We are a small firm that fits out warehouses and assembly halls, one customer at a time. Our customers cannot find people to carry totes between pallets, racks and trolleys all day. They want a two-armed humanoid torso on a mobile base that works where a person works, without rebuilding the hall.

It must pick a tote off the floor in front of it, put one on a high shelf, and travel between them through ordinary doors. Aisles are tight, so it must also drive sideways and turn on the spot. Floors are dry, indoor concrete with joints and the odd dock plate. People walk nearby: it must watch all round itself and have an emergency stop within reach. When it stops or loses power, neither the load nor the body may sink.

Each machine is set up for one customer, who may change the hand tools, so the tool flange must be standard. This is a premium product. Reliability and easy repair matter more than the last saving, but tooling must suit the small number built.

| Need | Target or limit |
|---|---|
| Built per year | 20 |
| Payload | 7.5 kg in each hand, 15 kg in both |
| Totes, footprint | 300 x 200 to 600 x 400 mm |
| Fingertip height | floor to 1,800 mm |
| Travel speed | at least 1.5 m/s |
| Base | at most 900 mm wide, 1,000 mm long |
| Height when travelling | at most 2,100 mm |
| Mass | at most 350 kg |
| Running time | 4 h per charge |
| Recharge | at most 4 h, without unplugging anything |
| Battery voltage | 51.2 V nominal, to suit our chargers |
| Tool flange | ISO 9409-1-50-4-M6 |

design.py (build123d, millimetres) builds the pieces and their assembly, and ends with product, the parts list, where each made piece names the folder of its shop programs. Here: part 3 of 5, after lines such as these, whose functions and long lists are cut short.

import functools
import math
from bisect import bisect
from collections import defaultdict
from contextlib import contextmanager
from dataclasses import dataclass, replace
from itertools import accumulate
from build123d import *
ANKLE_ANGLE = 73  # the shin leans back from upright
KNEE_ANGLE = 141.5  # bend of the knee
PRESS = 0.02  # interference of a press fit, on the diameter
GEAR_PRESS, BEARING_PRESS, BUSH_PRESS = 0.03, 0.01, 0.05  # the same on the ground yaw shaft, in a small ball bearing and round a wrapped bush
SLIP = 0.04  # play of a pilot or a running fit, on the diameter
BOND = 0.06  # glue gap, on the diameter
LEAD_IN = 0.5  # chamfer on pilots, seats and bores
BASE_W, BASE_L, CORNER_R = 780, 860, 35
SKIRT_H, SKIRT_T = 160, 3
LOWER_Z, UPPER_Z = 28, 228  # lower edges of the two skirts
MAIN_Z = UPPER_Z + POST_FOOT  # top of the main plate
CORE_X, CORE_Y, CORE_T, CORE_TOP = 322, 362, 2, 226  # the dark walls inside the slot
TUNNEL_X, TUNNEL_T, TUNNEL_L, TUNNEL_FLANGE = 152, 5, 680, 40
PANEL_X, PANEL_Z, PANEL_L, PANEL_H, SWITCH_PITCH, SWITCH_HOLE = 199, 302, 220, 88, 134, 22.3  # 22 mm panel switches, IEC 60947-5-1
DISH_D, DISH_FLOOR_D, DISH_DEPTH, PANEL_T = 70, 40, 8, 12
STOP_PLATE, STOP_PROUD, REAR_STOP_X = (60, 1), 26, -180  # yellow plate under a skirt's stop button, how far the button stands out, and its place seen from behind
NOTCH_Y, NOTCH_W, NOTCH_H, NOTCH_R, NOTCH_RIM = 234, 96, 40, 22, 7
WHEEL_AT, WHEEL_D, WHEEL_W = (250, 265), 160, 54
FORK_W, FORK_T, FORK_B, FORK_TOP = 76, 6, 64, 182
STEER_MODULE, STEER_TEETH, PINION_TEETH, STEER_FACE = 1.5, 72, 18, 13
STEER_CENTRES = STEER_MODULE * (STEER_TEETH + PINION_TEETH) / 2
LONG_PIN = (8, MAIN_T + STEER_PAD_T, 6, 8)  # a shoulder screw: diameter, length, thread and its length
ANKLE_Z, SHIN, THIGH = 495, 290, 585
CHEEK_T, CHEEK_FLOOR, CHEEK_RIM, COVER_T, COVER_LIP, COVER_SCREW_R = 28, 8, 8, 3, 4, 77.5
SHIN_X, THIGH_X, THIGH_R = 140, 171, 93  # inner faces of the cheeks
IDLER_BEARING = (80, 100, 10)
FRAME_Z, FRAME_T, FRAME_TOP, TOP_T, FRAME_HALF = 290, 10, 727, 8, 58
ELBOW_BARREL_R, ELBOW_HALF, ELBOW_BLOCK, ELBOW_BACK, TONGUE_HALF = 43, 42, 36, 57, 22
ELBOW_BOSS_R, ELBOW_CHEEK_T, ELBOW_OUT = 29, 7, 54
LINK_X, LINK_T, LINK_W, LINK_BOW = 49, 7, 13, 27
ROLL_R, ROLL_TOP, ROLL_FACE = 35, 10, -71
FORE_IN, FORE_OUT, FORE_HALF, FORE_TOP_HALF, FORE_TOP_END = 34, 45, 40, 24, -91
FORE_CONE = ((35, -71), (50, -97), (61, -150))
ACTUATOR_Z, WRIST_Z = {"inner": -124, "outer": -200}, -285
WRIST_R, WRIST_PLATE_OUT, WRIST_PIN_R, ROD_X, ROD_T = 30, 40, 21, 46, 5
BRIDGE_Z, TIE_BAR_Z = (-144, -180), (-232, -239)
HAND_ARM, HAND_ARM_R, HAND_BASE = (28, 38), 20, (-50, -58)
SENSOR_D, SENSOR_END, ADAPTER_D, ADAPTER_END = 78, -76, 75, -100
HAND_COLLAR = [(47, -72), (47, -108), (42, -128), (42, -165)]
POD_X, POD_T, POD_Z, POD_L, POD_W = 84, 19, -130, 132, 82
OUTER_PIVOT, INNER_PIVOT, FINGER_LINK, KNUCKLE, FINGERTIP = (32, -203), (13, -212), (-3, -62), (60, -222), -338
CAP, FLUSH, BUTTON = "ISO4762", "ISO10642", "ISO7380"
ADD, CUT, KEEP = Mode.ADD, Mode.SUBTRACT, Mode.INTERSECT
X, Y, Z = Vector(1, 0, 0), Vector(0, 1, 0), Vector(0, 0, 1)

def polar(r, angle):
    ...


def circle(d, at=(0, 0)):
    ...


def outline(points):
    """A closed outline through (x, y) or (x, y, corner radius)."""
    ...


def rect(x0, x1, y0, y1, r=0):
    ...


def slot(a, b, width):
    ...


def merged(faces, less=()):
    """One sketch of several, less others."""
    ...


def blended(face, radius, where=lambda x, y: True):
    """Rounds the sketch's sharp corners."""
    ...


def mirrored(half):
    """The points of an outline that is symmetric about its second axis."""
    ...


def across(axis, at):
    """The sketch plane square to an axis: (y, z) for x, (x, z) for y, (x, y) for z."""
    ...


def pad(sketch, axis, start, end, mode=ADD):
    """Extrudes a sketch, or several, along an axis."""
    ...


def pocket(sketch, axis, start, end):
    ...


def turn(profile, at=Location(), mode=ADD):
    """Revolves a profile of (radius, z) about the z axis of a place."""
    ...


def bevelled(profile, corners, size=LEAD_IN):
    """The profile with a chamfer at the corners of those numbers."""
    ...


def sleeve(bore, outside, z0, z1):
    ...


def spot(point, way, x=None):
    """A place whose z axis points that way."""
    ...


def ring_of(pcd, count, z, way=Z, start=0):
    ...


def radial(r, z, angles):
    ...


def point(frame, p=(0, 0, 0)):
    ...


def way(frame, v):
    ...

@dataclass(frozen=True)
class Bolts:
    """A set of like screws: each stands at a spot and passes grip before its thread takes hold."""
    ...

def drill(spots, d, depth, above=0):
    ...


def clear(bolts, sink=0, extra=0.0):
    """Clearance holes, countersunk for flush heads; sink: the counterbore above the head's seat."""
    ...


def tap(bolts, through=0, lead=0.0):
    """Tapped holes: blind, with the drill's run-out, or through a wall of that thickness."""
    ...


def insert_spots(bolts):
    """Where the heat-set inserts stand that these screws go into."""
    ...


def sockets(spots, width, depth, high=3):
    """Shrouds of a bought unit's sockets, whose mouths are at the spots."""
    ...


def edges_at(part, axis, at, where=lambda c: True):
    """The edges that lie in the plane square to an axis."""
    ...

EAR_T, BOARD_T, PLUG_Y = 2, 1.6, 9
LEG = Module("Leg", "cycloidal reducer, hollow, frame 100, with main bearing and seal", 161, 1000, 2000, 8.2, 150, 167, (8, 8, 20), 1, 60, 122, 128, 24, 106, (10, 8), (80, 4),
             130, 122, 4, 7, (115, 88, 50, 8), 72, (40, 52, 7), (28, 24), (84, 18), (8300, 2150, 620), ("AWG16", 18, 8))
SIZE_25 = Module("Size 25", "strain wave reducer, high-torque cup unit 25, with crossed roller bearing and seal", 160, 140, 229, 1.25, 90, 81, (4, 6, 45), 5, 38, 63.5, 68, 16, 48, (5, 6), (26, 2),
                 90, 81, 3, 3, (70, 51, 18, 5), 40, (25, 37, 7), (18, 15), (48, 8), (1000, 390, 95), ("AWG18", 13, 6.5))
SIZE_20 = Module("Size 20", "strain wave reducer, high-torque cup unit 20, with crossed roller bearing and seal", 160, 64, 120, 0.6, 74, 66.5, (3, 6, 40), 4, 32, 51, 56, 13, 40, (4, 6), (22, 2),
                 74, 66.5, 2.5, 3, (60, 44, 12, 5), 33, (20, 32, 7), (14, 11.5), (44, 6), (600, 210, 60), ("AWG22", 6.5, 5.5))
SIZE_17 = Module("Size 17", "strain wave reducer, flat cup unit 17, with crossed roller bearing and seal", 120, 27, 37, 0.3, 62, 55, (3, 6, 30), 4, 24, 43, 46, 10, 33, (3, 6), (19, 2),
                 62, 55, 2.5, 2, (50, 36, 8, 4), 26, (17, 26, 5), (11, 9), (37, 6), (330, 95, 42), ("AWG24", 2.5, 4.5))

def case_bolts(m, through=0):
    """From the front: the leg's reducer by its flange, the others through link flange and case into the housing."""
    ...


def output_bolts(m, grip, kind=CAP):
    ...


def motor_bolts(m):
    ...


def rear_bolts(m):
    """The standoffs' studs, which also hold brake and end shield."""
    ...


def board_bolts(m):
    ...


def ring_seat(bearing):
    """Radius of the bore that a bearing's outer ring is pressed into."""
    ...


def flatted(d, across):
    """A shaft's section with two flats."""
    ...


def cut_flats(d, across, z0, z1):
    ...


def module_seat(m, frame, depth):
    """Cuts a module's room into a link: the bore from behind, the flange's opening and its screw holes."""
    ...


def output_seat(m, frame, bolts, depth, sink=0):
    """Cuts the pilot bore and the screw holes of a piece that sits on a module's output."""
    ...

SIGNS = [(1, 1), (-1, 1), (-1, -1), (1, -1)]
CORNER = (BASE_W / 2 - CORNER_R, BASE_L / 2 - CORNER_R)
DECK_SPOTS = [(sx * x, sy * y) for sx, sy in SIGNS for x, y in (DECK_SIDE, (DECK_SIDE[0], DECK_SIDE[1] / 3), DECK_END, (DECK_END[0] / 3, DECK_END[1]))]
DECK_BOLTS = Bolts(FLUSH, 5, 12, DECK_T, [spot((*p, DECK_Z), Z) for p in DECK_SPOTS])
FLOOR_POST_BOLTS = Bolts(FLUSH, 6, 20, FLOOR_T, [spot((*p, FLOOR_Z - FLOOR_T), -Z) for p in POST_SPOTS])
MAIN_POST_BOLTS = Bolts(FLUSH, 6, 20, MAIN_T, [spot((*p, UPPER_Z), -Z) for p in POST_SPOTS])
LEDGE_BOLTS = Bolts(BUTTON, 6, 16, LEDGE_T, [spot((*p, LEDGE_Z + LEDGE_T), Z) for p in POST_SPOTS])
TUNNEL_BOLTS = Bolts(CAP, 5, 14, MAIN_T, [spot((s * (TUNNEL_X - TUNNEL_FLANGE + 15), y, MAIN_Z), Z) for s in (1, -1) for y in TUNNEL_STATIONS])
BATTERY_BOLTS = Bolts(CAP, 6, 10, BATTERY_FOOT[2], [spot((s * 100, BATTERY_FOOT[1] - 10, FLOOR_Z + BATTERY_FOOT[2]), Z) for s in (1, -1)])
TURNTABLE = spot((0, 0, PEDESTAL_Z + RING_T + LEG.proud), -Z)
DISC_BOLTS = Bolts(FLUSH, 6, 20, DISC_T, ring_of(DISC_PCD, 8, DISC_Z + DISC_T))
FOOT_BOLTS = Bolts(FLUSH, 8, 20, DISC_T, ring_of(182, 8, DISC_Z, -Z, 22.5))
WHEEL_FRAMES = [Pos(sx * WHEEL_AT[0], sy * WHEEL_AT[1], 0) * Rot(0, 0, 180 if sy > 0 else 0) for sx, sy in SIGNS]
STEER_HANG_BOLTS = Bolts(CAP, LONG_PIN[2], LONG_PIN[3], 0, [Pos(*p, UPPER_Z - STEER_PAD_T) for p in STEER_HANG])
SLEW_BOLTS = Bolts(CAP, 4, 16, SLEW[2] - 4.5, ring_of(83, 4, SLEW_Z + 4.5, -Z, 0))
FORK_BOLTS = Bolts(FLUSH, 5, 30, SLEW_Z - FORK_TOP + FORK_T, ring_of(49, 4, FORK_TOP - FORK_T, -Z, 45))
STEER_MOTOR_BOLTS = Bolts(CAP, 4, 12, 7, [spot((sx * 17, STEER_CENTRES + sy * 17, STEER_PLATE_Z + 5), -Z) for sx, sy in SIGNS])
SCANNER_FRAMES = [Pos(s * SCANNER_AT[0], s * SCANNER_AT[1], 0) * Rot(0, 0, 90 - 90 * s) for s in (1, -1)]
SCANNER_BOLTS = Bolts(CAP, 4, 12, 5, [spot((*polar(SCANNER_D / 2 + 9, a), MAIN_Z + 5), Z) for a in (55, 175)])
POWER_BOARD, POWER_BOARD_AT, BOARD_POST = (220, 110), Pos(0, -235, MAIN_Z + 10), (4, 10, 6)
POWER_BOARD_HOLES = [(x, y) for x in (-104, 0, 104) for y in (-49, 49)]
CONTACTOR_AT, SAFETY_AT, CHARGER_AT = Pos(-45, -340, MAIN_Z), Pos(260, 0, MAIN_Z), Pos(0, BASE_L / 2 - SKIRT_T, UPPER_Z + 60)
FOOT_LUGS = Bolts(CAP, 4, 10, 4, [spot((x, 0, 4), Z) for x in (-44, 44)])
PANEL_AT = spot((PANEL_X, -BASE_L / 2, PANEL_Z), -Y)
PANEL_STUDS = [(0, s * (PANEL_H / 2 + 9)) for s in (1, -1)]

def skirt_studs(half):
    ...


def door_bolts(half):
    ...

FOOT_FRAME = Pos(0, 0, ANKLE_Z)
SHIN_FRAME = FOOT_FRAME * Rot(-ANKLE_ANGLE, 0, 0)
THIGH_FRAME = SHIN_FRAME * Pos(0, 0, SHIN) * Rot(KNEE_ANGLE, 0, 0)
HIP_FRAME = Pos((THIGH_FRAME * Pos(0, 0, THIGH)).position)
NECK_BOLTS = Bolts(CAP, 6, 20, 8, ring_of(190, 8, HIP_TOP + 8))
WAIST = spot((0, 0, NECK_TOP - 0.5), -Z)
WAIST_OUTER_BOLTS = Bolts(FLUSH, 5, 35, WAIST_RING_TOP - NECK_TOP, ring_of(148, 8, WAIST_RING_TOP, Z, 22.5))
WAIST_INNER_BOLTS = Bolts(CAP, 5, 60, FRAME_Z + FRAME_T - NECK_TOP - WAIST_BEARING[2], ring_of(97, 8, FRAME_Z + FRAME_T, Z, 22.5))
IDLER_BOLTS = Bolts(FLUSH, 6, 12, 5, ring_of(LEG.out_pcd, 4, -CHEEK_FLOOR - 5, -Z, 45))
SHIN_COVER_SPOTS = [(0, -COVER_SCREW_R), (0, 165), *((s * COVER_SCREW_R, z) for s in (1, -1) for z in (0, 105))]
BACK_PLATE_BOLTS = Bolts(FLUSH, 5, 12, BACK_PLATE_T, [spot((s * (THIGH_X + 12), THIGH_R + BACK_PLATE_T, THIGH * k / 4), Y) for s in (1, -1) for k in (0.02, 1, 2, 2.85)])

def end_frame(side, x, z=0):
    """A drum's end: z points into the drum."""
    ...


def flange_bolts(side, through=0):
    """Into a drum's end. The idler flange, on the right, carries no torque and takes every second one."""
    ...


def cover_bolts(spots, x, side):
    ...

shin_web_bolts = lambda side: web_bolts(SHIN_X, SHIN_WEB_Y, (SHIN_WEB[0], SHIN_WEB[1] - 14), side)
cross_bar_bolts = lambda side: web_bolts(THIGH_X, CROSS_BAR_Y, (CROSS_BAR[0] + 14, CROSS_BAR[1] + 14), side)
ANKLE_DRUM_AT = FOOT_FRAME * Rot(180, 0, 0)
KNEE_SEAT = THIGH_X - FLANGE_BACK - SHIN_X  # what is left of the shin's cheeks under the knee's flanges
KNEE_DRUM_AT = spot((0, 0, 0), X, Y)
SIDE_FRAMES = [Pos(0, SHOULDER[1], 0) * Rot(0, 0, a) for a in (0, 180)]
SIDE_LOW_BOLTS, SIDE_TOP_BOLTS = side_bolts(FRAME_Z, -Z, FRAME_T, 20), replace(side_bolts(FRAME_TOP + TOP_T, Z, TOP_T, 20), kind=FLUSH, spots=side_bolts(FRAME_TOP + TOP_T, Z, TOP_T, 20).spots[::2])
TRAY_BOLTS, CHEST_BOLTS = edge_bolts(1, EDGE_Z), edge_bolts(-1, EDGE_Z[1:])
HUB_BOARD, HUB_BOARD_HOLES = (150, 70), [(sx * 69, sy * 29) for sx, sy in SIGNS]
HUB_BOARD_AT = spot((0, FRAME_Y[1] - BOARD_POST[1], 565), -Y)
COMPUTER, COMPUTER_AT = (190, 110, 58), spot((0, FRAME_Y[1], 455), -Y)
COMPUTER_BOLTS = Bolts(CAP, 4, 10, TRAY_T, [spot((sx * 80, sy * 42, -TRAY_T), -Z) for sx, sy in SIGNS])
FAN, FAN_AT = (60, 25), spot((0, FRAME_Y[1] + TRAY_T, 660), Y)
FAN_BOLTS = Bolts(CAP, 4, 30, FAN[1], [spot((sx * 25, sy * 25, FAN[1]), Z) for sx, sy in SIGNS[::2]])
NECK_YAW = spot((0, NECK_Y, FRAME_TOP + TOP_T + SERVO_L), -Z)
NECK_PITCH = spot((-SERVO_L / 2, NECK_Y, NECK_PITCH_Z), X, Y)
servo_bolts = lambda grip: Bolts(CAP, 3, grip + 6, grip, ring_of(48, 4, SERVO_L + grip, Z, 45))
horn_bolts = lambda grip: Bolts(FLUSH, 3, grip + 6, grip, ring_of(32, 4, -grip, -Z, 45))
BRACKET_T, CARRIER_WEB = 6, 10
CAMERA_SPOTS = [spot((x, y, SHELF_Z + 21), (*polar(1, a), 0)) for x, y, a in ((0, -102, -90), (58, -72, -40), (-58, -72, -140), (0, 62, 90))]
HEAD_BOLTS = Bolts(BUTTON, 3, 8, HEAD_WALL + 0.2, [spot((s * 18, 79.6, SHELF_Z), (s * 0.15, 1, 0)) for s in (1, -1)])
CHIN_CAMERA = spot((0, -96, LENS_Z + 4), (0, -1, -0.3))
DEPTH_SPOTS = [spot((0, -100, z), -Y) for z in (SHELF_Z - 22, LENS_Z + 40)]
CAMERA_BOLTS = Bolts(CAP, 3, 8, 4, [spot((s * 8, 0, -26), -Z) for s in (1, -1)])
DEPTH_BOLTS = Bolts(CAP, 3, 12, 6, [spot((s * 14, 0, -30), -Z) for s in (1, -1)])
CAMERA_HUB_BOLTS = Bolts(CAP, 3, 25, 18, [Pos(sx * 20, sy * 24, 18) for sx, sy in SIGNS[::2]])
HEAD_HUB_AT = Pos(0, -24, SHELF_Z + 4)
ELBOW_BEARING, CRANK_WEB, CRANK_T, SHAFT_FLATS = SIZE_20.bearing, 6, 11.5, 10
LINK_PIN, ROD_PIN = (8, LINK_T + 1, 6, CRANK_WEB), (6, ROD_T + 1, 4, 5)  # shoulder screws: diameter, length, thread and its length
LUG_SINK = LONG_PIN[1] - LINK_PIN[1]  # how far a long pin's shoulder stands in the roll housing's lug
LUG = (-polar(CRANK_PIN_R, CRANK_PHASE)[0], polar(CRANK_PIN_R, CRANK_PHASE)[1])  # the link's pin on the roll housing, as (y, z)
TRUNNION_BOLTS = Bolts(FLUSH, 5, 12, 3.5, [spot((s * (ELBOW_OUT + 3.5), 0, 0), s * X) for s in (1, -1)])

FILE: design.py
# ---------------------------------------------------------------- forearm, from the elbow's pivot, with the outer side toward +x
FOREARM_SEAT = spot((0, 0, ROLL_FACE), Z, X)
ACTUATOR_SEAT = {which: spot((side * (FORE_IN + SIZE_17.proud), 0, ACTUATOR_Z[which]), -side * X, Y) for which, side in (("inner", -1), ("outer", 1))}
fore_top_bolts = lambda side: Bolts(CAP, 5, 14, 4.5, [spot((side * (FORE_TOP_HALF + 4.5), s * 27, FORE_TOP_END + 6.5), side * X) for s in (1, -1)])
bridge_bolts = lambda side, front: Bolts(FLUSH, 3, 16, FORE_OUT - FORE_IN, [spot((side * FORE_OUT, front * 33.5, z), side * X) for z in (BRIDGE_Z[0] - 10, BRIDGE_Z[1] + 10)])
tie_bar_bolts = lambda side: Bolts(FLUSH, 3, 16, FORE_OUT - FORE_IN, [spot((side * FORE_OUT, s * 17, sum(TIE_BAR_Z) / 2), side * X) for s in (1, -1)])
WRIST_BEARING, DISC_FACE = SIZE_17.bearing, ROD_X - 0.5
ROLL_CAP_T, ROLL_CAP_SPOTS = 4, [(30, 22), (-30, -22)]
ROLL_CAP_BOLTS = Bolts(FLUSH, 3, 8, ROLL_CAP_T, [Pos(*p, ROLL_TOP + ROLL_CAP_T) for p in ROLL_CAP_SPOTS])


def make_roll_housing():
    face, (seat, _, width) = ELBOW_BLOCK - 0.5, ELBOW_BEARING
    with BuildPart() as housing:
        turn(bevelled(sleeve(0, 2 * ROLL_R, ROLL_FACE + 0.5, ROLL_TOP), (1,)))
        pad(blended(merged([circle(2 * ROLL_R), rect(-face, face, -28, 28)]), 8.2, lambda x, y: abs(x) < face - 1), "z", LUG[1] - 17, ROLL_TOP)
        for side in (1, -1):
            pad(slot(LUG, (0, LUG[1] - 8), 15), "x", side * face, side * (LINK_X - 0.5))
            turn(bevelled([(0, face - 4), (11.5, face - 4), (11.5, ELBOW_OUT - width), (seat / 2 - 0.005, ELBOW_OUT - width), (seat / 2 - 0.005, ELBOW_OUT - 0.1), (0, ELBOW_OUT - 0.1)], (4,)), spot((0, 0, 0), side * X))
            seat_of_pin = [spot((side * (LINK_X - 0.5), *LUG), side * X)]
            drill(seat_of_pin, LONG_PIN[0], LUG_SINK)
            tap(Bolts(CAP, LONG_PIN[2], LUG_SINK + LONG_PIN[3], LUG_SINK, seat_of_pin))
        module_seat(SIZE_17, FOREARM_SEAT, ROLL_TOP - ROLL_FACE + 5)
        tap(TRUNNION_BOLTS)
        tap(ROLL_CAP_BOLTS)
    return housing.part

def make_roll_cap():
    r, top = SIZE_17.case_d / 2 - 0.2, ROLL_TOP + ROLL_CAP_T
    with BuildPart() as cap:
        turn([(7, top, 1), (7, ROLL_TOP + 1, 1), (r - 2, ROLL_TOP + 1), (r - 2, ROLL_TOP - 4), (r, ROLL_TOP - 4), (r, top, 2)])
        pad([slot((0.7 * x, 0.7 * y), (x, y), 9) for x, y in ROLL_CAP_SPOTS], "z", ROLL_TOP, top)
        clear(ROLL_CAP_BOLTS)
    return cap.part


def fore_cone():
    """Keeps what lies inside the forearm's taper."""
    turn([(0, ROLL_FACE), *FORE_CONE, (FORE_CONE[-1][0], WRIST_Z - 40), (0, WRIST_Z - 40)], mode=KEEP)


def make_forearm_top():
    with BuildPart() as top:
        pad(rect(-FORE_TOP_HALF, FORE_TOP_HALF, -FORE_HALF, FORE_HALF), "z", FORE_TOP_END, ROLL_FACE)
        fore_cone()
        pocket(rect(-30, 30, -21, 21), "z", FORE_TOP_END, ROLL_FACE - 6)
        output_seat(SIZE_17, FOREARM_SEAT, output_bolts(SIZE_17, 6, FLUSH), 6)
        for side in (1, -1):
            tap(fore_top_bolts(side))
    return top.part


def make_forearm_plate(which):
    side = 1 if which == "outer" else -1
    at, waist = lambda x: side * x, TIE_BAR_Z[1] - 5
    blade = outline(mirrored([(FORE_HALF, ROLL_FACE - 0.5), (FORE_HALF, TIE_BAR_Z[0] + 12, 20), (23, waist - 6), (23, WRIST_Z)]))
    with BuildPart() as plate:
        pad(blended(merged([blade, circle(2 * WRIST_R, (0, WRIST_Z))]), 8, lambda y, z: z < waist), "x", at(FORE_IN), at(FORE_OUT))
        pocket(rect(-50, 50, WRIST_Z - 40, waist), "x", at(WRIST_PLATE_OUT), at(FORE_OUT))
        chamfer(edges_at(plate, "x", at(FORE_OUT), lambda c: abs(c.Y) > 22), 2.5)
        pad(outline(mirrored([(FORE_HALF, ROLL_FACE - 0.5), (FORE_HALF, FORE_TOP_END), (17, FORE_TOP_END), (17, ROLL_FACE - 8, 3.2)])), "x", at(FORE_TOP_HALF), at(FORE_IN))
        fore_cone()
        module_seat(SIZE_17, ACTUATOR_SEAT[which], SIZE_17.proud + 0.01)
        pocket(circle(2 * WRIST_R + 3, (0, ACTUATOR_Z[which])), "x", at(FORE_IN + SIZE_17.proud - 0.5), at(FORE_OUT))
        seat = ring_seat(WRIST_BEARING)
        turn([(0, 0), (seat + LEAD_IN, 0), (seat, -LEAD_IN), (seat, -WRIST_BEARING[2]), (seat - 1.5, -WRIST_BEARING[2]), (seat - 1.5, -7), (0, -7)], spot((at(FORE_IN), 0, WRIST_Z), -side * X), CUT)  # its lip takes the gear's thrust
        clear(fore_top_bolts(side), sink=12)
        for bolts in (bridge_bolts(side, 1), bridge_bolts(side, -1), tie_bar_bolts(side)):
            clear(bolts)
    return plate.part


def make_forearm_bridge():
    middle = sum(BRIDGE_Z) / 2
    with BuildPart() as bridge:
        pad(outline(mirrored([(20, BRIDGE_Z[0], 2), (20, BRIDGE_Z[0] - 5, 2.2), (FORE_IN, BRIDGE_Z[0] - 5), (FORE_IN, BRIDGE_Z[1] + 5), (20, BRIDGE_Z[1] + 5, 2.2), (20, BRIDGE_Z[1], 2)])), "y", 29, FORE_HALF - 1)
        pocket([rect(s * 5, s * 17, middle - 10, middle + 10, 2.2) for s in (1, -1)] + [circle(3.4, (0, middle + z)) for z in (-13, 0, 13)], "y", 29, FORE_HALF)
        for side in (1, -1):
            tap(bridge_bolts(side, 1))
    return bridge.part


def make_tie_bar():
    with BuildPart() as bar:
        pad(rect(-FORE_IN, FORE_IN, -24, 24), "z", *TIE_BAR_Z)
        for side in (1, -1):
            tap(tie_bar_bolts(side))
    return bar.part


def rod_pin_holes(z, depth):
    drill([Pos(s * WRIST_PIN_R, 0, z) for s in (1, -1)], ROD_PIN[2], depth)


def make_drive_disc():
    t = DISC_FACE - FORE_IN - SIZE_17.proud
    with BuildPart() as disc:
        turn(bevelled(sleeve(9, 2 * WRIST_R + 1, -t, 0), (1,)))
        output_seat(SIZE_17, Location(), output_bolts(SIZE_17, t, FLUSH), SIZE_17.pilot[1] + 0.5)
        rod_pin_holes(0, t)
    return disc.part


# ---------------------------------------------------------------- wrist and hand, from the wrist's centre
MITRE, END_PLAY, YAW_SHAFT_D, STUB_D = (14, 20, 23), 0.1, 10, 8  # inner face, pitch circle and back of a mitre gear
CROSS_HALF, SIDE_HUB, YAW_HUB = MITRE[0] - END_PLAY, FORE_IN - END_PLAY, HAND_ARM[0] - END_PLAY
MITRE_BORE, MITRE_FLATS, DOWEL, DOWEL_X = 12, 10, (3, 16), 8
SENSOR_BOLTS = Bolts(CAP, 5, 16, HAND_BASE[0] - HAND_BASE[1], ring_of(50, 4, HAND_BASE[0], Z, 45))
TOOL_BOLTS = Bolts(CAP, 6, 12, 6, ring_of(50, 4, SENSOR_END - 6, -Z))  # ISO 9409-1-50-4-M6
TOOL_DOWEL, TOOL_DOWEL_AT = (6, 10), Pos(*polar(25, 45), SENSOR_END)  # the same standard's locating pin
GRIPPER_BOLTS = Bolts(CAP, 5, 20, 12, [spot((sx * 26, sy * 18, ADAPTER_END - 12), -Z) for sx, sy in SIGNS])
HAND_COLLAR_BOLTS = Bolts(FLUSH, 4, 16, HAND_COLLAR[0][0] - 0.4 - ADAPTER_D / 2, radial(HAND_COLLAR[0][0] - 0.4, -88, (-55, 55)))
POD_BOLTS = Bolts(CAP, 4, 16, 8, [spot((POD_T - POD_X - 8, sy * 19, POD_Z + sz * 38), -X) for sy, sz in SIGNS])
YAW_CAP_BOLTS = Bolts(FLUSH, 4, 12, 3, [spot((0, s * (HAND_ARM[1] + 3), 0), s * Y) for s in (1, -1)])
GRIPPER_SOCKET = Pos(0, 0, ADAPTER_END + 2)
WRIST_CAMERA = spot((44, 0, -208), (-0.2, 0, -1), Y)


def make_wrist_disc():
    """Disc and shaft in one: it runs in the forearm plate's bearing and the cross, and carries a mitre gear, whose hub holds it in."""
    journal, seat, stub, shoulder = (WRIST_BEARING[0] - 0.01) / 2, (MITRE_BORE - BOND) / 2, (STUB_D - SLIP) / 2, FORE_IN + WRIST_BEARING[2]
    with BuildPart() as disc:
        turn(bevelled([(0, 7.5), (stub, 7.5), (stub, MITRE[0]), (seat, MITRE[0]), (seat, SIDE_HUB), (journal, SIDE_HUB), (journal, shoulder), (journal + 1.3, shoulder), (journal + 1.3, WRIST_PLATE_OUT + 0.5),
                       (WRIST_R - 1, WRIST_PLATE_OUT + 0.5), (WRIST_R - 1, DISC_FACE), (0, DISC_FACE)], (1, 3, 5, 10)))
        cut_flats(MITRE_BORE, MITRE_FLATS - SLIP, MITRE[0], SIDE_HUB)
        rod_pin_holes(DISC_FACE, 6)
    return disc.part


def mitre_blank(hub):
    a, b, back = MITRE
    turn([(0, a), (a - 0.2, a), (b - 0.2, b), (b - 3, back), (11, back), (11, hub), (0, hub)])


def make_side_mitre_gear():
    with BuildPart() as gear:
        mitre_blank(SIDE_HUB)
        pocket(flatted(MITRE_BORE, MITRE_FLATS), "z", MITRE[0], SIDE_HUB)
    return gear.part


def make_yaw_mitre_gear():
    """Two dowels take its torque to the hand's yoke."""
    with BuildPart() as gear:
        mitre_blank(YAW_HUB)
        pocket(circle(YAW_SHAFT_D - GEAR_PRESS), "z", MITRE[0], YAW_HUB)
        pocket([circle(DOWEL[0], (s * DOWEL_X, 0)) for s in (1, -1)], "z", HAND_ARM[1] - DOWEL[1] - 1.5, YAW_HUB)
    return gear.part


def make_dowel(d, length):
    with BuildPart() as pin:
        turn(bevelled(sleeve(0, d, 0, length), (1, 2), 0.3))
    return pin.part


def make_wrist_cross():
    h = CROSS_HALF
    with BuildPart() as cross:
        pad(rect(-h, h, -11, 11, 3), "y", -h, h)
        pad(circle(20), "y", h, YAW_HUB)
        pocket(circle(YAW_SHAFT_D + 2), "y", -h, HAND_ARM[0])
        drill([spot((s * h, 0, 0), s * X) for s in (1, -1)], STUB_D + 2, h)
    return cross.part


def make_yaw_shaft():
    with BuildPart() as shaft:
        turn(bevelled(sleeve(0, YAW_SHAFT_D, -HAND_ARM[1], HAND_ARM[1]), (1, 2)))
        tap(YAW_CAP_BOLTS.seen_from(spot((0, 0, 0), Y)))
    return shaft.part


def make_yaw_cap():
    with BuildPart() as cap:
        turn(bevelled([(2.25, 0), (17, 0), (17, 3), (4.48, 3), (2.25, 0.77)], (2,), 1))
    return cap.part


def make_hand_yoke():
    (inner, outer), r, (top, foot) = HAND_ARM, HAND_ARM_R, HAND_BASE
    blade = merged([circle(2 * r), outline(mirrored([(r, 0), (r, top + 14, 8.5), (r + 8, top + 3), (r + 8, foot)]))], [rect(-9, 9, top + 3, top + 21, 3.2)])
    with BuildPart() as yoke:
        pad(rect(-r - 12, r + 12, -outer, outer, 3.5), "z", foot, top)
        for s in (1, -1):
            pad(blade, "y", s * inner, s * outer)
        pocket([circle(YAW_SHAFT_D - GEAR_PRESS), *(circle(DOWEL[0], (s * DOWEL_X, 0)) for s in (1, -1))], "y", -outer, outer)
        pocket(circle(20), "z", foot, top)
        clear(SENSOR_BOLTS)
    return yoke.part


def make_force_sensor():
    with BuildPart() as sensor:
        turn([(0, HAND_BASE[1]), (SENSOR_D / 2, HAND_BASE[1], 1), (SENSOR_D / 2, SENSOR_END), (15.75, SENSOR_END), (15.75, SENSOR_END + 4), (0, SENSOR_END + 4)])
        tap(SENSOR_BOLTS)
        tap(TOOL_BOLTS)
        drill([TOOL_DOWEL_AT * Rot(180, 0, 0)], TOOL_DOWEL[0] + 0.02, 5)
    return sensor.part


def make_tool_adapter():
    r, pilot = ADAPTER_D / 2, (31.5 - SLIP) / 2
    with BuildPart() as adapter:
        turn(bevelled([(12, SENSOR_END + 3), (pilot, SENSOR_END + 3), (pilot, SENSOR_END), (r, SENSOR_END), (r, ADAPTER_END), (12, ADAPTER_END)], (1, 3, 4)))
        clear(TOOL_BOLTS, sink=20)
        drill([TOOL_DOWEL_AT], TOOL_DOWEL[0] - PRESS, 7)
        tap(GRIPPER_BOLTS)
        tap(HAND_COLLAR_BOLTS, lead=1)
    return adapter.part


def make_hand_collar():
    """Wraps the sensor and the gripper's neck, and carries the pod on its inner side and the camera on its outer."""
    r, (top, foot) = ADAPTER_D / 2 + 0.1, (HAND_COLLAR[0][1], HAND_COLLAR[-1][1])
    with BuildPart() as collar:
        turn([(0, top), *((*p, 2 if p[1] in (top, foot) else 20) for p in HAND_COLLAR), (0, foot)])
        sections = [across("x", x) * slot((0, POD_Z - half), (0, POD_Z + half), width) for x, half, width in ((-30, 4, 42), (POD_T - POD_X + 9, 24, 62))]
        loft(sections)
        pad(pod_outline(-6), "x", POD_T - POD_X + 9, POD_T - POD_X)
        for s in (1, -1):
            turn([(0, 0), (15, 0), (15, 16, 2), (0, 16)], spot((0, s * 36, foot + 17), s * Y))  # the two round bosses beside the gripper
        pad(outline([(38, foot + 14), (42, foot + 14), (58, foot - 10), (38, foot - 10)]), "y", -14, 14)
        add(WRIST_CAMERA * Solid.make_box(28, 22, 12, Plane((-14, -11, -34))))
        turn([(0, top), (SENSOR_D / 2 + 1, top), (SENSOR_D / 2 + 1, SENSOR_END - 1), (r, SENSOR_END - 1), (r, foot - 1), (0, foot - 1)], mode=CUT)
        clear(HAND_COLLAR_BOLTS, sink=1, extra=1)
        drill(insert_spots(POD_BOLTS), POD_BOLTS.size + 1, 10)
        clear(CAMERA_BOLTS.placed(WRIST_CAMERA), sink=30)
    return collar.part


def pod_outline(grow):
    half = (POD_L - POD_W) / 2
    return slot((0, POD_Z - half), (0, POD_Z + half), POD_W + grow)


def make_hand_pod():
    """The pad with which the wrists carry a tote between them."""
    with BuildPart() as pod:
        pad(pod_outline(0), "x", -POD_X, POD_T - POD_X)
        fillet(edges_at(pod, "x", -POD_X), 6)
        clear(POD_BOLTS, sink=POD_T)
    return pod.part


def make_gripper_body():
    neck = HAND_COLLAR[-1][1]
    with BuildPart() as body:
        turn(sleeve(0, ADAPTER_D - 1, neck - 2, ADAPTER_END))
        pad(outline(mirrored([(0, neck), (34, neck), (43, neck - 22, 6), (41, OUTER_PIVOT[1] - 9, 6), (20, INNER_PIVOT[1] - 9, 4), (0, INNER_PIVOT[1] - 9)])), "x", -13.8, 13.8)
        pocket(rect(-50, 50, neck - 4, -230), "x", -6.1, 6.1)
        pocket([circle(5.05, (s * p[0], p[1])) for s in (1, -1) for p in (OUTER_PIVOT, INNER_PIVOT)], "x", -14, 14)
        clear(GRIPPER_BOLTS, sink=70)
        sockets([GRIPPER_SOCKET], 6.6, 4.6, 2)
    return body.part


def finger_pin(pivot):
    return pivot[0] + FINGER_LINK[0], pivot[1] + FINGER_LINK[1]


def make_gripper_knuckle():
    """The outer link, with the sector by which the worm turns it."""
    pin, (y, z) = finger_pin(OUTER_PIVOT), OUTER_PIVOT
    with BuildPart() as link:
        pad(merged([circle(2 * y - 1, OUTER_PIVOT)], [outline([(y, z), (y - 40, z - 14), (y - 40, z - 40), (y + 40, z - 40), (y + 40, z + 40), (y - 4, z + 40)])]), "x", -3, 3)
        pad(slot(OUTER_PIVOT, KNUCKLE, 13), "x", -6, 6)
        pad(slot(KNUCKLE, pin, 13), "x", -13.5, 13.5)
        pocket(circle(32, pin), "x", -6.1, 6.1)
        pad([circle(5, OUTER_PIVOT), circle(5, pin)], "x", -13.5, 13.5)
    return link.part


def make_gripper_link():
    pin = finger_pin(INNER_PIVOT)
    with BuildPart() as link:
        for s in (1, -1):
            pad(slot(INNER_PIVOT, pin, 11), "x", s * 14, s * 19)
            pad(circle(5, INNER_PIVOT), "x", s * 7, s * 20)
        pad(circle(5, pin), "x", -20, 20)
    return link.part


def make_gripper_finger():
    a, b = finger_pin(OUTER_PIVOT), finger_pin(INNER_PIVOT)
    with BuildPart() as finger:
        pad(outline([(0.5, -283), (36, -278, 3), (14, -310, 20), (12, FINGERTIP, 5), (0.5, FINGERTIP)]), "x", -12.5, 12.5)
        pad(rect(-12.5, 12.5, FINGERTIP, -270, 11), "y", 0, 50, KEEP)
        pad(merged([slot(a, b, 11), outline([a, b, (b[0], -290), (a[0], -283)])], [circle(5.05, p) for p in (a, b)]), "x", -6, 6)
    return finger.part


def make_pod_buffer():
    with BuildPart() as buffer:
        turn([(0, 0), (9, 0), (7.5, -2), (0, -2)])
    return buffer.part


# ================================================================ where each copy stands, what it moves with, and when it goes in
PLACES, BODIES, PIECES = defaultdict(list), defaultdict(list, base=[]), {}
JOINS, JOINTS, LOOPS, COUPLES, DRIVES, TOOLS, WHEELS, ORDER = [], [], [], [], [], [], [], []
CORNERS = {}  # of each copy's box
FITTED = {}  # each joint module's frame and copies, for the wiring


def copy_of(piece, at, body):
    PLACES[piece].append(at)
    BODIES[body].append(name := f"{piece}-{len(PLACES[piece])}")
    return name


def step(copies, frame, come):
    ORDER.append({"put": copies, "from": way(frame, come)})
    return copies


def put(piece, at, body, come=Z, **joined):
    """One copy, which comes in along an axis of its own, and what it is joined to: press=..., glue=..., weld=..."""
    name, = step([copy_of(piece, at, body)], at, come)
    JOINS.extend([name, other, kind] for kind, others in joined.items() for other in ([others] if isinstance(others, str) else others))
    return name


def put_all(piece, spots, body):
    return step([copy_of(piece, s, body) for s in spots], spots[0], Z)


def put_unit(parts, frame, come=Z):
    """The parts of one bought unit, as (piece, body) or (piece, body, place)."""
    return step([copy_of(piece, at[0] if at else frame, body) for piece, body, *at in parts], frame, come)


def fasten(bolts, frame, body, travel=0):
    PIECES[bolts.name] = {"bought": f"{bolts.kind} M{bolts.size}x{bolts.length}", "finish": "blackened steel" if bolts.kind == CAP else "zinc steel"}
    ways = defaultdict(list)
    for s in bolts.placed(frame).spots:
        ways[tuple(round(c, 3) for c in way(s, Z))].append(s)
    for spots in ways.values():
        put_all(bolts.name, spots, body)
        ORDER[-1]["travel"] = travel or bolts.length + 25


def melt_in(bolts, frame, host, body):
    for at in insert_spots(bolts.placed(frame)):
        put(f"Insert M{bolts.size}", at, body, press=host)  # knurled, and sunk in hot


def last_put():
    return ORDER[-1]["put"][0]


def gather(first, name, frame, come):
    """The steps from that one on are done aside, and their work then goes in as one."""
    ORDER[first:] = [{"group": name, "steps": ORDER[first:]}, {"put": ["@" + name], "from": way(frame, come)}]


@contextmanager
def group(name, frame, come):
    first = len(ORDER)
    yield
    gather(first, name, frame, come)


def by_way_of(*moves):
    """The last step's copies come round a corner: its moves, from their place outward."""
    ORDER[-1] = {"put": ORDER[-1]["put"], "path": [list(move) for move in moves]}


def hinge(name, on, frame, axis=Z, span=None, moves=None):
    JOINTS.append({"name": name, "type": "hinge", "on": on, "moves": moves or name, "at": point(frame), "axis": way(frame, axis), **({"range": list(span)} if span else {})})
    return moves or name


def bearing(name, frame, inner, outer, come=Z):
    return put_unit([(f"{name} inner ring", inner), (f"{name} outer ring", outer)], frame, come)


def module(m, name, frame, fixed, turning, follows, shaft=None, come=Z, turned=0):
    """Builds a joint module from its parts and puts it in; follows is the joint of its output, which stands turned by so many degrees."""
    n, rotor = m.name, hinge(f"{name} rotor", fixed, frame)
    with group(f"{name} module", frame, come):
        housing = put(f"{n} motor housing", frame, fixed)
        stator = put(f"{n} stator", frame, fixed, glue=housing)
        with group(f"{name} rotor set", frame, Z):
            spindle = put(f"{n} rotor shaft", frame, rotor)
            magnets = put(f"{n} rotor", frame, rotor, glue=spindle)
            rings = [bearing(BEARING_NAMES[m.bearing], frame * Pos(0, 0, z), rotor, fixed, side) for z, side in ((m.front_bearing_z, -Z), (m.rear_bearing_z, Z))]
        for (inner, outer), seat in zip(rings, (housing, put(f"{n} end shield", frame, fixed))):
            JOINS.extend([[inner, spindle, "press"], [outer, seat, "press"]])
        brake, disc = put_unit([(f"{n} brake", fixed), (f"{n} brake disc", rotor)], frame)
        put_all(f"{n} standoff", rear_bolts(m).placed(frame).spots, fixed)
        case, output, generator = put_unit([(f"{n} reducer case", fixed), (f"{n} reducer output", turning, frame * Rot(0, 0, turned)), (f"{n} reducer input", rotor)], frame, -Z)
        JOINS.extend([[disc, spindle, "glue"], [generator, spindle, "glue"]])  # retaining compound; the flats carry the torque
        fasten(motor_bolts(m), frame, fixed) if m is LEG else JOINS.append([case, housing, "press"])
        put(f"{n} motor encoder ring", frame * Pos(0, 0, m.brake_end + 0.5), rotor, glue=spindle)
        tube = put(shaft or f"{n} cable tube", frame * Rot(0, 0, turned), turning, -Z, glue=output)
        put(f"{n} output encoder ring", frame * Pos(0, 0, m.brake_end + 3), turning, glue=tube)
        board = put(f"{n} driver board", frame * Pos(0, 0, m.board_z), fixed)
        wire_module(name, m, frame, stator, brake, board)
        fasten(board_bolts(m), frame, fixed)
    axis = next(j["axis"] for j in JOINTS if j["name"] == follows)
    COUPLES.append({"follows": rotor, "drive": follows, "ratio": -m.ratio * round(Vector(axis).dot(Vector(way(frame, Z)))), "between": [generator, output], "unit": True})
    FITTED[name] = {"module": m, "frame": frame, "stator": stator, "rotor": magnets, "brake": brake, "board": board, "case": case, "tube": tube}
    return FITTED[name]


def drive(joint, fitted, speed, **more):
    m = fitted["module"]
    DRIVES.append({"joint": joint, "by": [fitted["stator"], fitted["rotor"]], "rated": m.rated, "peak": m.peak, "speed": speed, "brake": True, **more})


BEARING_NAMES = {LEG.bearing: "Bearing 6808", SIZE_25.bearing: "Bearing 6805", SIZE_20.bearing: "Bearing 6804", SIZE_17.bearing: "Bearing 6803", IDLER_BEARING: "Bearing 6816"}
WORLD = Location()
WHEEL_NAMES = ("rear left", "rear right", "front right", "front left")
NAMED = {}  # copies that the wiring and the ratings refer to


def skirt_frame(side, z):
    """side: 0 in front, 1 on the left, 2 behind, 3 on the right."""
    return Rot(0, 0, 90 * side) * spot((0, -(BASE_W if side % 2 else BASE_L) / 2, z), -Y, X)


def studded(piece, frame, points, name):
    """A skirt panel with the studs that are welded to its back."""
    with group(name, frame, Z):
        panel = put(piece, frame, "base")
        JOINS.extend([stud, panel, "weld"] for stud in put_all("Weld stud", [frame * spot((*p, -SKIRT_T), -Z) for p in points], "base"))
    return panel


def nuts(frame, points, depth, from_above=False):
    put_all("Nut M4", [frame * spot((*p, -depth), -Z) for p in points], "base")
    if from_above:
        by_way_of([11 * c for c in way(frame, -Z)], (0, 0, 200))


def corner_posts(z, doors):
    """With clinch nuts in their wings on the sides that have a door."""
    posts = [put("Corner post", Pos(sx * CORNER[0], sy * CORNER[1], z) * Rot(0, 0, 90 * k), "base") for k, (sx, sy) in enumerate(SIGNS)]
    for side in doors:
        for x, y in skirt_studs(CORNER[side % 2]):
            put("Clinch nut", skirt_frame(side, z) * spot((x, y, -2 * SKIRT_T), -Z), "base", press=posts[(side - 2 + (x > 0)) % 4])


def hang_door(side, z):
    fasten(door_bolts(CORNER[side % 2]), skirt_frame(side, z), "base")


def wheel_module(k, frame):
    name = WHEEL_NAMES[k]
    fork = hinge(f"{name} steer", "base", frame, Z, (-180, 180), f"{name} fork")
    in_mesh = frame * Pos(0, STEER_CENTRES, 0) * Rot(0, 0, 180 / PINION_TEETH - 90)
    pinion = hinge(f"{name} pinion", "base", in_mesh)
    axle = frame * spot((0, 0, WHEEL_D / 2), X, Y)
    wheel = hinge(f"{name} wheel", fork, Pos(point(axle)), X)
    with group(f"{name} wheel module", frame, -Z):
        put("Steering plate", frame, "base")
        put_unit([("Slewing ring inner", fork), ("Slewing ring outer", "base")], frame, -Z)
        fasten(SLEW_BOLTS, frame, "base")
        motor, shaft = put_unit([("Steering motor", "base"), ("Steering motor shaft", pinion, in_mesh)], frame)
        fasten(STEER_MOTOR_BOLTS, frame, "base")
        small = put("Steering pinion", in_mesh, pinion, -Z, glue=shaft)  # retaining compound
        large = put("Steering gear", frame, fork, -Z)
        with group(f"{name} welded fork", frame, -Z):
            crown = put("Fork crown", frame, fork)
            prong, _ = (put("Fork leg", frame * Rot(0, 0, turn_), fork, -Z, weld=crown) for turn_ in (0, 180))  # MAG fillet welds
        fasten(FORK_BOLTS, frame, fork)
        stator, hub, tyre = put_unit([("Wheel drive axle", fork), ("Wheel drive hub", wheel), ("Wheel tyre", wheel)], axle, -Y)
        for s in (1, -1):
            put("Axle nut", frame * spot((s * (FORK_W / 2 + FORK_T), 0, WHEEL_D / 2), s * X), fork)
        hold = tie(prong, frame, (FORK_W / 2 + FORK_T, 0, 128), X, -Z, fork)
        put("Steering pad", frame, "base")
    put_all("Long pin", STEER_HANG_BOLTS.placed(frame).spots, "base")  # their shoulders seat on the plate, so the pad is free to give
    COUPLES.append({"follows": pinion, "drive": f"{name} steer", "ratio": -STEER_TEETH / PINION_TEETH, "between": [small, large]})
    DRIVES.append({"joint": f"{name} steer", "by": [motor, shaft], "rated": 24, "peak": 48, "speed": 180, "brake": False})
    DRIVES.append({"joint": wheel, "by": [stator, hub], "rated": 15, "peak": 30, "speed": 1430, "brake": True})
    WHEELS.append([wheel, tyre])
    NAMED[name] = {"motor": motor, "axle": stator, "fork tie": hold}


def skirt_stop(name, frame, x=0):
    """A stop button in a skirt; its yellow plate makes up the thickness that the ring nut needs."""
    face = frame * Pos(x, PANEL_Z - UPPER_Z, 0)
    at = face * Pos(0, 0, STOP_PLATE[1])
    put("Stop plate", face, "base")
    put("Stop button", at, "base")
    NAMED[f"{name} stop"] = put("Switch block", at, "base", -Z), at


def build_base():
    floor = put("Floor plate", WORLD, "base")
    for turn_ in (Rot(0, 0, 0), Rot(0, 0, 180)):
        wall = put("Tunnel wall", turn_, "base", weld=floor)  # MAG fillet welds
        put("Chassis rib", turn_, "base", weld=[floor, wall])
    NAMED["tunnel ties"] = {f"tie {k}": (tie("Tunnel wall-1", WORLD, (TUNNEL_X, y, TUNNEL_TIE_Z), -X, Y, "base")["tie"], y) for k, y in enumerate((230, 0, -230), 1)}
    put("Battery keeper", WORLD, "base", weld=floor)
    put("Battery", WORLD, "base", Y)
    fasten(BATTERY_BOLTS, WORLD, "base")
    corner_posts(LOWER_Z, doors=[2])
    fasten(FLOOR_POST_BOLTS, WORLD, "base")
    for side in (0, 1, 3):
        frame, studs = skirt_frame(side, LOWER_Z), skirt_studs(CORNER[side % 2])
        studded("Side skirt" if side % 2 else "End skirt", frame, studs, f"lower skirt {side + 1}")
        nuts(frame, studs, 2 * SKIRT_T, from_above=True)
    with group("ledge", WORLD, Z):
        ledge = put("Ledge", WORLD, "base")
        for turn_ in (Rot(0, 0, 0), Rot(0, 0, 180)):
            put("End core wall", turn_ * Pos(0, -CORE_Y, 0), "base", weld=ledge)  # TIG stitch welds
            put("Side core wall", turn_ * Pos(CORE_X, 0, 0) * Rot(0, 0, -90) * Pos(0, CORE_T, 0), "base", weld=ledge)
    fasten(LEDGE_BOLTS, WORLD, "base")
    with group("upper chassis", WORLD, Z):
        main = put("Main plate", WORLD, "base")
        put("Pedestal ring", WORLD, "base", weld=put("Pedestal tube", WORLD, "base", weld=main))
        corner_posts(UPPER_Z, doors=[1, 2])
        fasten(MAIN_POST_BOLTS, WORLD, "base")
        for k, frame in enumerate(WHEEL_FRAMES):
            wheel_module(k, frame)
        hinge("turntable", "base", FOOT_FRAME, Z, (-135, 135), "foot")
        drive("turntable", module(LEG, "turntable", TURNTABLE, "base", "foot", "turntable", come=-Z), 60)
        fasten(case_bolts(LEG), TURNTABLE, "base")
    fasten(TUNNEL_BOLTS, WORLD, "base")
    for frame in SCANNER_FRAMES:
        put("Safety scanner", frame, "base")
        fasten(SCANNER_BOLTS, frame, "base")
    for piece, frame in (("Contactor", CONTACTOR_AT), ("Safety controller", SAFETY_AT)):
        put(piece, frame, "base")
        fasten(FOOT_LUGS, frame, "base")
    flat_board("Power board", POWER_BOARD_AT, POWER_BOARD_HOLES, "base")
    wire_base()
    frame, studs, more = skirt_frame(0, UPPER_Z), skirt_studs(CORNER[0]), [(PANEL_X + x, PANEL_Z - UPPER_Z + y) for x, y in PANEL_STUDS]
    with group("switch panel", frame, Z):
        studded("Switch skirt", frame, studs + more, "switch skirt")
        put("Control plate", PANEL_AT, "base", -Z)
        nuts(frame, more, PANEL_T - 1.5)
        for piece, s in (("Selector", -1), ("Stop button", 1)):
            at = PANEL_AT * Pos(s * SWITCH_PITCH / 2, 0, 1.5 - DISH_DEPTH)
            put(piece, at, "base")
            put("Switch block", at, "base", -Z)
    nuts(frame, studs, 2 * SKIRT_T, from_above=True)
    frame, studs = skirt_frame(3, UPPER_Z), skirt_studs(CORNER[1])
    with group("notched panel", frame, Z):
        put("Notch trim", frame * Pos(-NOTCH_Y, 0, 0), "base", glue=studded("Notched skirt", frame, studs, "notched skirt"))
        skirt_stop("right", frame)
    nuts(frame, studs, 2 * SKIRT_T, from_above=True)
    frame, studs = skirt_frame(2, UPPER_Z), [(s * 56, CHARGER_AT.position.Z - UPPER_Z) for s in (1, -1)]
    with group("charging door", frame, Z):
        studded("Charging skirt", frame, studs, "charging skirt")
        put("Charging contacts", spot(point(CHARGER_AT), Y), "base", -Z)
        nuts(frame, studs, SKIRT_T + 5)
        skirt_stop("rear", frame, REAR_STOP_X)
    hang_door(2, UPPER_Z)
    wire_panels()
    put("Battery door", skirt_frame(2, LOWER_Z), "base")
    hang_door(2, LOWER_Z)
    frame = skirt_frame(1, UPPER_Z)
    with group("side door", frame, Z):
        put("Side door", frame, "base")
        skirt_stop("left", frame)
    hang_door(1, UPPER_Z)
    wire_stops()
    put_all("Deck standoff", [Pos(*p, MAIN_Z) for p in DECK_SPOTS], "base")
    put("Deck", WORLD, "base")
    fasten(DECK_BOLTS, WORLD, "base")


def flat_board(piece, frame, spots, body):
    put_all("Board standoff", [frame * Pos(*p, -BOARD_POST[1]) for p in spots], body)
    put(piece, frame, body)
    fasten(Bolts(CAP, 4, 8, BOARD_T, [Pos(*p, BOARD_T) for p in spots]), frame, body)


def leg_drive(name, frame, x, fixed, turning, turned, through=0):
    """The module in a drum's left end, and the idler flange with its bearing in the right."""
    left, right = frame * end_frame(1, x), frame * end_frame(-1, x)
    drive(name, module(LEG, name, left, fixed, turning, name, come=-Z, turned=turned), 40)
    fasten(flange_bolts(1, through), left, fixed)
    flange = put("Idler flange", right, fixed, -Z)
    fasten(flange_bolts(-1, through), right, fixed)
    NAMED[f"{name} idler"], outer = bearing("Bearing 6816", right * Pos(0, 0, 2), turning, fixed, -Z)
    JOINS.append([outer, flange, "press"])


def close_axis(name, frame, x, body):
    fasten(output_bolts(LEG, CHEEK_FLOOR), frame * end_frame(1, x), body)
    put("Idler hub", frame * end_frame(-1, x), body, -Z, press=NAMED[f"{name} idler"])
    fasten(IDLER_BOLTS, frame * end_frame(-1, x), body)

def build_leg():
    # the controller keeps the centre of mass well inside the wheels; the hardest work, a loaded pick from the floor, asks 910 N m of the knee
    hinge("ankle", "foot", FOOT_FRAME, X, (ANKLE_ANGLE - 80, ANKLE_ANGLE), "shin")
    hinge("knee", "shin", THIGH_FRAME, -X, (KNEE_ANGLE - 145, KNEE_ANGLE), "thigh")
    hinge("hip", "thigh", HIP_FRAME, X, (-40, 100), "pelvis")
    hinge("waist", "pelvis", HIP_FRAME, Z, (-90, 90), "torso")
    put("Turn plate", WORLD, "foot")
    fasten(output_bolts(LEG, 9), TURNTABLE, "foot")
    with group("foot", WORLD, Z):
        put("Ankle drum", ANKLE_DRUM_AT, "foot")
        put("Turntable disc", WORLD, "foot", -Z)
        fasten(FOOT_BOLTS, WORLD, "foot")
    fasten(DISC_BOLTS, WORLD, "foot")
    leg_drive("ankle", FOOT_FRAME, SHIN_X, "foot", "shin", ANKLE_ANGLE)
    put("Left shin cheek", SHIN_FRAME, "shin", X)
    put("Knee drum", SHIN_FRAME * Pos(0, 0, SHIN) * KNEE_DRUM_AT, "shin", -Z)
    put("Shin web", SHIN_FRAME, "shin", -X)
    put("Right shin cheek", SHIN_FRAME, "shin", -X)
    close_axis("ankle", SHIN_FRAME, SHIN_X, "shin")
    for side in (1, -1):
        fasten(shin_web_bolts(side), SHIN_FRAME, "shin")
    leg_drive("knee", SHIN_FRAME * Pos(0, 0, SHIN), THIGH_X, "shin", "thigh", -KNEE_ANGLE, KNEE_SEAT)
    wire_shin()
    for side in (1, -1):
        put("Shin cover", SHIN_FRAME * spot((side * (SHIN_X + CHEEK_T), 0, 0), side * X, side * Y), "shin")
        fasten(cover_bolts(SHIN_COVER_SPOTS, SHIN_X, side), SHIN_FRAME, "shin")
    put("Left thigh cheek", THIGH_FRAME, "thigh", X)
    with group("pelvis", WORLD, -X):
        put("Hip drum", HIP_FRAME, "pelvis")
        leg_drive("hip", HIP_FRAME, THIGH_X, "pelvis", "thigh", ANKLE_ANGLE - KNEE_ANGLE)
    put("Cross bar", THIGH_FRAME, "thigh", -X)
    put("Right thigh cheek", THIGH_FRAME, "thigh", -X)
    for name, z in (("knee", 0), ("hip", THIGH)):
        close_axis(name, THIGH_FRAME * Pos(0, 0, z), THIGH_X, "thigh")
    put("Back plate", THIGH_FRAME, "thigh", Y)
    fasten(BACK_PLATE_BOLTS, THIGH_FRAME, "thigh")
    for side in (1, -1):
        fasten(cross_bar_bolts(side), THIGH_FRAME, "thigh")
    with group("waist", WORLD, Z):
        put("Hip neck", HIP_FRAME, "pelvis")
        # rated for a load at arm's length with the torso leaning 45 degrees; leaning further and twisted, it draws on its peak
        drive("waist", module(SIZE_25, "waist", HIP_FRAME * WAIST, "pelvis", "torso", "waist"), 90)
        fasten(case_bolts(SIZE_25), HIP_FRAME * WAIST, "pelvis")
        put_unit([("Waist bearing inner", "torso"), ("Waist bearing outer", "pelvis")], HIP_FRAME)
        put("Waist ring", HIP_FRAME, "pelvis")
        fasten(WAIST_OUTER_BOLTS, HIP_FRAME, "pelvis")
        put("Waist hub", HIP_FRAME, "torso")
        fasten(output_bolts(SIZE_25, 8), HIP_FRAME * WAIST, "torso")
    fasten(NECK_BOLTS, HIP_FRAME, "pelvis")
    wire_thigh()


def build_torso():
    f = HIP_FRAME
    with group("torso frame", f, Z):
        put("Frame base", f, "torso")
        for side in SIDE_FRAMES:
            put("Frame side", f * side, "torso")
            fasten(SIDE_LOW_BOLTS, f * side, "torso")
    fasten(WAIST_INNER_BOLTS, f, "torso")
    with group("tray", f, Y):
        put("Torso tray", f, "torso")
        put("Computer", f * COMPUTER_AT, "torso")
        fasten(COMPUTER_BOLTS, f * COMPUTER_AT, "torso")
        flat_board("Hub board", f * HUB_BOARD_AT, HUB_BOARD_HOLES, "torso")
        put("Fan", f * FAN_AT, "torso")
        fasten(FAN_BOLTS, f * FAN_AT, "torso")
    fasten(TRAY_BOLTS, f, "torso")
    wire_torso()


def build_head():
    f = HIP_FRAME
    hinge("neck yaw", "torso", f * NECK_YAW, -Z, (-90, 90), "neck")
    hinge("neck pitch", "neck", f * NECK_PITCH, Z, (-35, 35), "head")
    with group("neck", f, Z):
        top = put("Frame top", f, "torso")
        yaw = put_unit([("Neck servo case", "torso"), ("Neck servo output", "neck")], f * NECK_YAW, -Z)
        fasten(servo_bolts(TOP_T), f * NECK_YAW, "torso")
        put("Neck bracket", f, "neck")
        fasten(horn_bolts(BRACKET_T), f * NECK_YAW, "neck")
        pitch = put_unit([("Neck servo case", "neck"), ("Neck servo output", "head")], f * NECK_PITCH, -Z)
        fasten(servo_bolts(BRACKET_T), f * NECK_PITCH, "neck")
    for side in SIDE_FRAMES:
        fasten(SIDE_TOP_BOLTS, f * side, "torso")
    DRIVES.extend({"joint": joint, "by": by, "rated": 5, "peak": 12, "speed": 120, "brake": True} for joint, by in (("neck yaw", yaw), ("neck pitch", pitch)))
    put("Neck sleeve", f, "torso", glue=top)  # held by hook-and-loop tape, and the cloth gives as the head nods
    with group("camera head", f, Z):
        carrier = put("Camera carrier", f, "head")
        melt_in(CAMERA_HUB_BOLTS, f * HEAD_HUB_AT, carrier, "head")
        melt_in(HEAD_BOLTS, f, carrier, "head")
        for at in (*CAMERA_SPOTS, CHIN_CAMERA):
            put("Camera", f * at, "head")
            fasten(CAMERA_BOLTS, f * at, "head")
        for at in DEPTH_SPOTS:
            put("Depth sensor", f * at, "head")
            fasten(DEPTH_BOLTS, f * at, "head")
        put("Camera hub", f * HEAD_HUB_AT, "head")
        fasten(CAMERA_HUB_BOLTS, f * HEAD_HUB_AT, "head")
        wire_cameras()
    fasten(horn_bolts(CARRIER_WEB), f * NECK_PITCH, "head")
    wire_neck()
    put("Rear head shell", f, "head", Y)
    fasten(HEAD_BOLTS, f, "head")
    put("Visor", f, "head", -Y, glue=carrier)


def build_wrist(side, fore, forearm):
    """Two modules in the forearm turn the side gears of a bevel differential through rods."""
    wrist = fore * Pos(0, 0, WRIST_Z)
    # each range holds with the other axis at 0: the controller keeps pitch and yaw together under 70, short of the rods' dead centre
    cross = hinge(f"{side} wrist pitch", forearm, wrist, -X if side == "left" else X, (-70, 70), f"{side} wrist cross")
    hand = hinge(f"{side} wrist yaw", cross, wrist, Y, (-30, 30), f"{side} hand")
    ends, plates = {"inner": -1, "outer": 1}, {}
    for which, s in ends.items():
        hinge(f"{side} {which} drive disc", forearm, fore * ACTUATOR_SEAT[which])
        hinge(f"{side} {which} wrist disc", cross, wrist, s * X)
    put("Forearm top", fore, forearm, -Z)
    fasten(output_bolts(SIZE_17, 6, FLUSH), fore * FOREARM_SEAT, forearm)
    for which, s in ends.items():
        seat, disc = fore * ACTUATOR_SEAT[which], f"{side} {which} drive disc"
        with group(f"{side} {which} forearm half", fore, s * X):
            plate = plates[which] = put(f"{which.title()} forearm plate", fore, forearm)
            fitted = module(SIZE_17, f"{side} {which} wrist", seat, forearm, disc, disc)
            fasten(case_bolts(SIZE_17), seat, forearm)
            put("Wrist drive disc", seat, disc, -Z)
            fasten(output_bolts(SIZE_17, DISC_FACE - FORE_IN - SIZE_17.proud, FLUSH), seat, disc)
            JOINS.append([bearing("Bearing 6803", wrist * spot((s * FORE_IN, 0, 0), s * X), f"{side} {which} wrist disc", forearm, -Z)[1], plate, "press"])
        fasten(fore_top_bolts(s), fore, forearm)
        axis, other = ("pitch", "yaw") if s > 0 else ("yaw", "pitch")
        drive(f"{side} wrist {axis}", fitted, 120, rated=30, peak=60, **{"with": f"{side} wrist {other}"})  # both modules share each axis
    for turn_ in (0, 180):
        put("Forearm bridge", fore * Rot(0, 0, turn_), forearm, Y)
    put("Tie bar", fore, forearm, -Z)
    for s in ends.values():
        for bolts in (bridge_bolts(s, 1), bridge_bolts(s, -1), tie_bar_bolts(s)):
            fasten(bolts, fore, forearm)
    front = 1 if way(fore, Y)[1] < 0 else -1
    yaw = wrist * Rot(0, 0, 0 if front < 0 else 180)
    with group(f"{side} wrist", wrist, -Z):
        *gears, yaw_gear = put_unit([*(("Side mitre gear", f"{side} {which} wrist disc", wrist * spot((0, 0, 0), s * X)) for which, s in ends.items()), ("Yaw mitre gear", hand, yaw * spot((0, 0, 0), -Y))], wrist)
        with group(f"{side} bushed cross", yaw, Z):
            block = put("Wrist cross", yaw, cross)
            for s in (1, -1):
                put("Wrist stub bush", yaw * spot((s * (CROSS_HALF - 6), 0, 0), s * X), cross, press=block)
            for y, s in ((10 - CROSS_HALF, -1), (YAW_HUB - 10, 1)):
                put("Yaw bush", yaw * spot((0, y, 0), s * Y), cross, press=block)
        with group(f"{side} hand yoke", wrist, -Z):
            yoke = put("Hand yoke", wrist, hand)
            sensor = put("Force sensor", wrist, hand, -Z)
            fasten(SENSOR_BOLTS, wrist, hand)
        put("Yaw shaft", wrist * spot((0, 0, 0), Y), hand, press=[yoke, yaw_gear])
        for s in (1, -1):
            put("Dowel pin", yaw * spot((s * DOWEL_X, DOWEL[1] + 0.5 - HAND_ARM[1], 0), -Y), hand, press=[yoke, yaw_gear])
        for s in (1, -1):
            put("Yaw cap", wrist * spot((0, s * HAND_ARM[1], 0), s * Y), hand)
        fasten(YAW_CAP_BOLTS, wrist, hand)
    for (which, s), gear in zip(ends.items(), gears):
        disc, driver = f"{side} {which} wrist disc", f"{side} {which} drive disc"
        put("Wrist disc", wrist * spot((0, 0, 0), s * X, Y), disc, glue=gear)  # retaining compound; the flats carry the torque
        COUPLES.append({"follows": disc, "drive": f"{side} wrist yaw", "ratio": -front, "between": [gear, yaw_gear], "unit": True})
        for y in (WRIST_PIN_R, -WRIST_PIN_R):
            low, high = (fore * spot((s * DISC_FACE, y, z), s * X) for z in (WRIST_Z, ACTUATOR_Z[which]))
            rod = hinge(f"{side} {which} rod {1 + (y < 0)}", disc, low)
            flip = y * s < 0  # each rod bows away from the other
            put("Long wrist rod" if s < 0 else "Short wrist rod", fore * spot((s * (ROD_X + (0 if flip else ROD_T)), y, WRIST_Z), s * X * (1 if flip else -1), -Y * math.copysign(1, y)), rod, Z if flip else -Z)
            put("Rod pin", low, disc)
            put("Rod pin", high, driver)
            LOOPS.append({"between": [rod, driver], "at": point(high), "axis": way(high, Z)})
    wire_gripper(side, wrist, sensor)
    with group(f"{side} adapter", wrist, -Z):
        adapter = put("Tool adapter", wrist, hand)
        put("Tool dowel", wrist * TOOL_DOWEL_AT * Pos(0, 0, -5.5), hand, press=adapter)
    fasten(TOOL_BOLTS, wrist, hand)
    with group(f"{side} collar", wrist, -Z):
        melt_in(POD_BOLTS, wrist, put("Hand collar", wrist, hand), hand)
    fasten(HAND_COLLAR_BOLTS, wrist, hand)
    gripper = build_gripper(side, wrist, hand)
    camera = put("Camera", wrist * WRIST_CAMERA, hand)
    fasten(CAMERA_BOLTS, wrist * WRIST_CAMERA, hand)
    pod = put("Hand pod", wrist, hand, -X)
    fasten(POD_BOLTS, wrist, hand)
    for s in POD_BOLTS.spots:
        put("Pod buffer", wrist * s * Pos(0, 0, POD_T - POD_BOLTS.grip) * Rot(180, 0, 0), hand, -Z, glue=pod)
    TOOLS.append({"on": gripper, "at": point(wrist, (0, 0, FINGERTIP + 25)), "payload_kg": 7.5})
    NAMED[side] = {"fore": fore, "wrist": wrist, "plates": plates, "sensor": sensor, "camera": camera}


def build_gripper(side, wrist, hand):
    parts = [("Gripper body", hand, wrist)]
    for k, f in enumerate((wrist, wrist * Rot(0, 0, 180)), 1):
        at = lambda p: f * spot((0, *p), X)
        knuckle = hinge(f"{side} grip" if k == 1 else f"{side} knuckle {k}", hand, at(OUTER_PIVOT), Z, (0, 45) if k == 1 else None, f"{side} knuckle {k}")
        finger = hinge(f"{side} finger {k}", knuckle, at(finger_pin(OUTER_PIVOT)))
        link = hinge(f"{side} finger link {k}", hand, at(INNER_PIVOT))
        LOOPS.append({"between": [link, finger], "at": point(at(finger_pin(INNER_PIVOT))), "axis": way(f, X)})
        parts += [("Gripper knuckle", knuckle, f), ("Gripper finger", finger, f), ("Gripper link", link, f)]
    body, first, _, _, second, _, _ = put_unit(parts, wrist, -Z)
    fasten(GRIPPER_BOLTS, wrist, hand)
    COUPLES.append({"follows": f"{side} knuckle 2", "drive": f"{side} grip", "ratio": 1, "between": [second, first], "unit": True})
    DRIVES.append({"joint": f"{side} grip", "by": [body, first], "rated": 31, "peak": 35, "speed": 60, "brake": True})  # both fingers; its worm holds it, not a brake
    return body
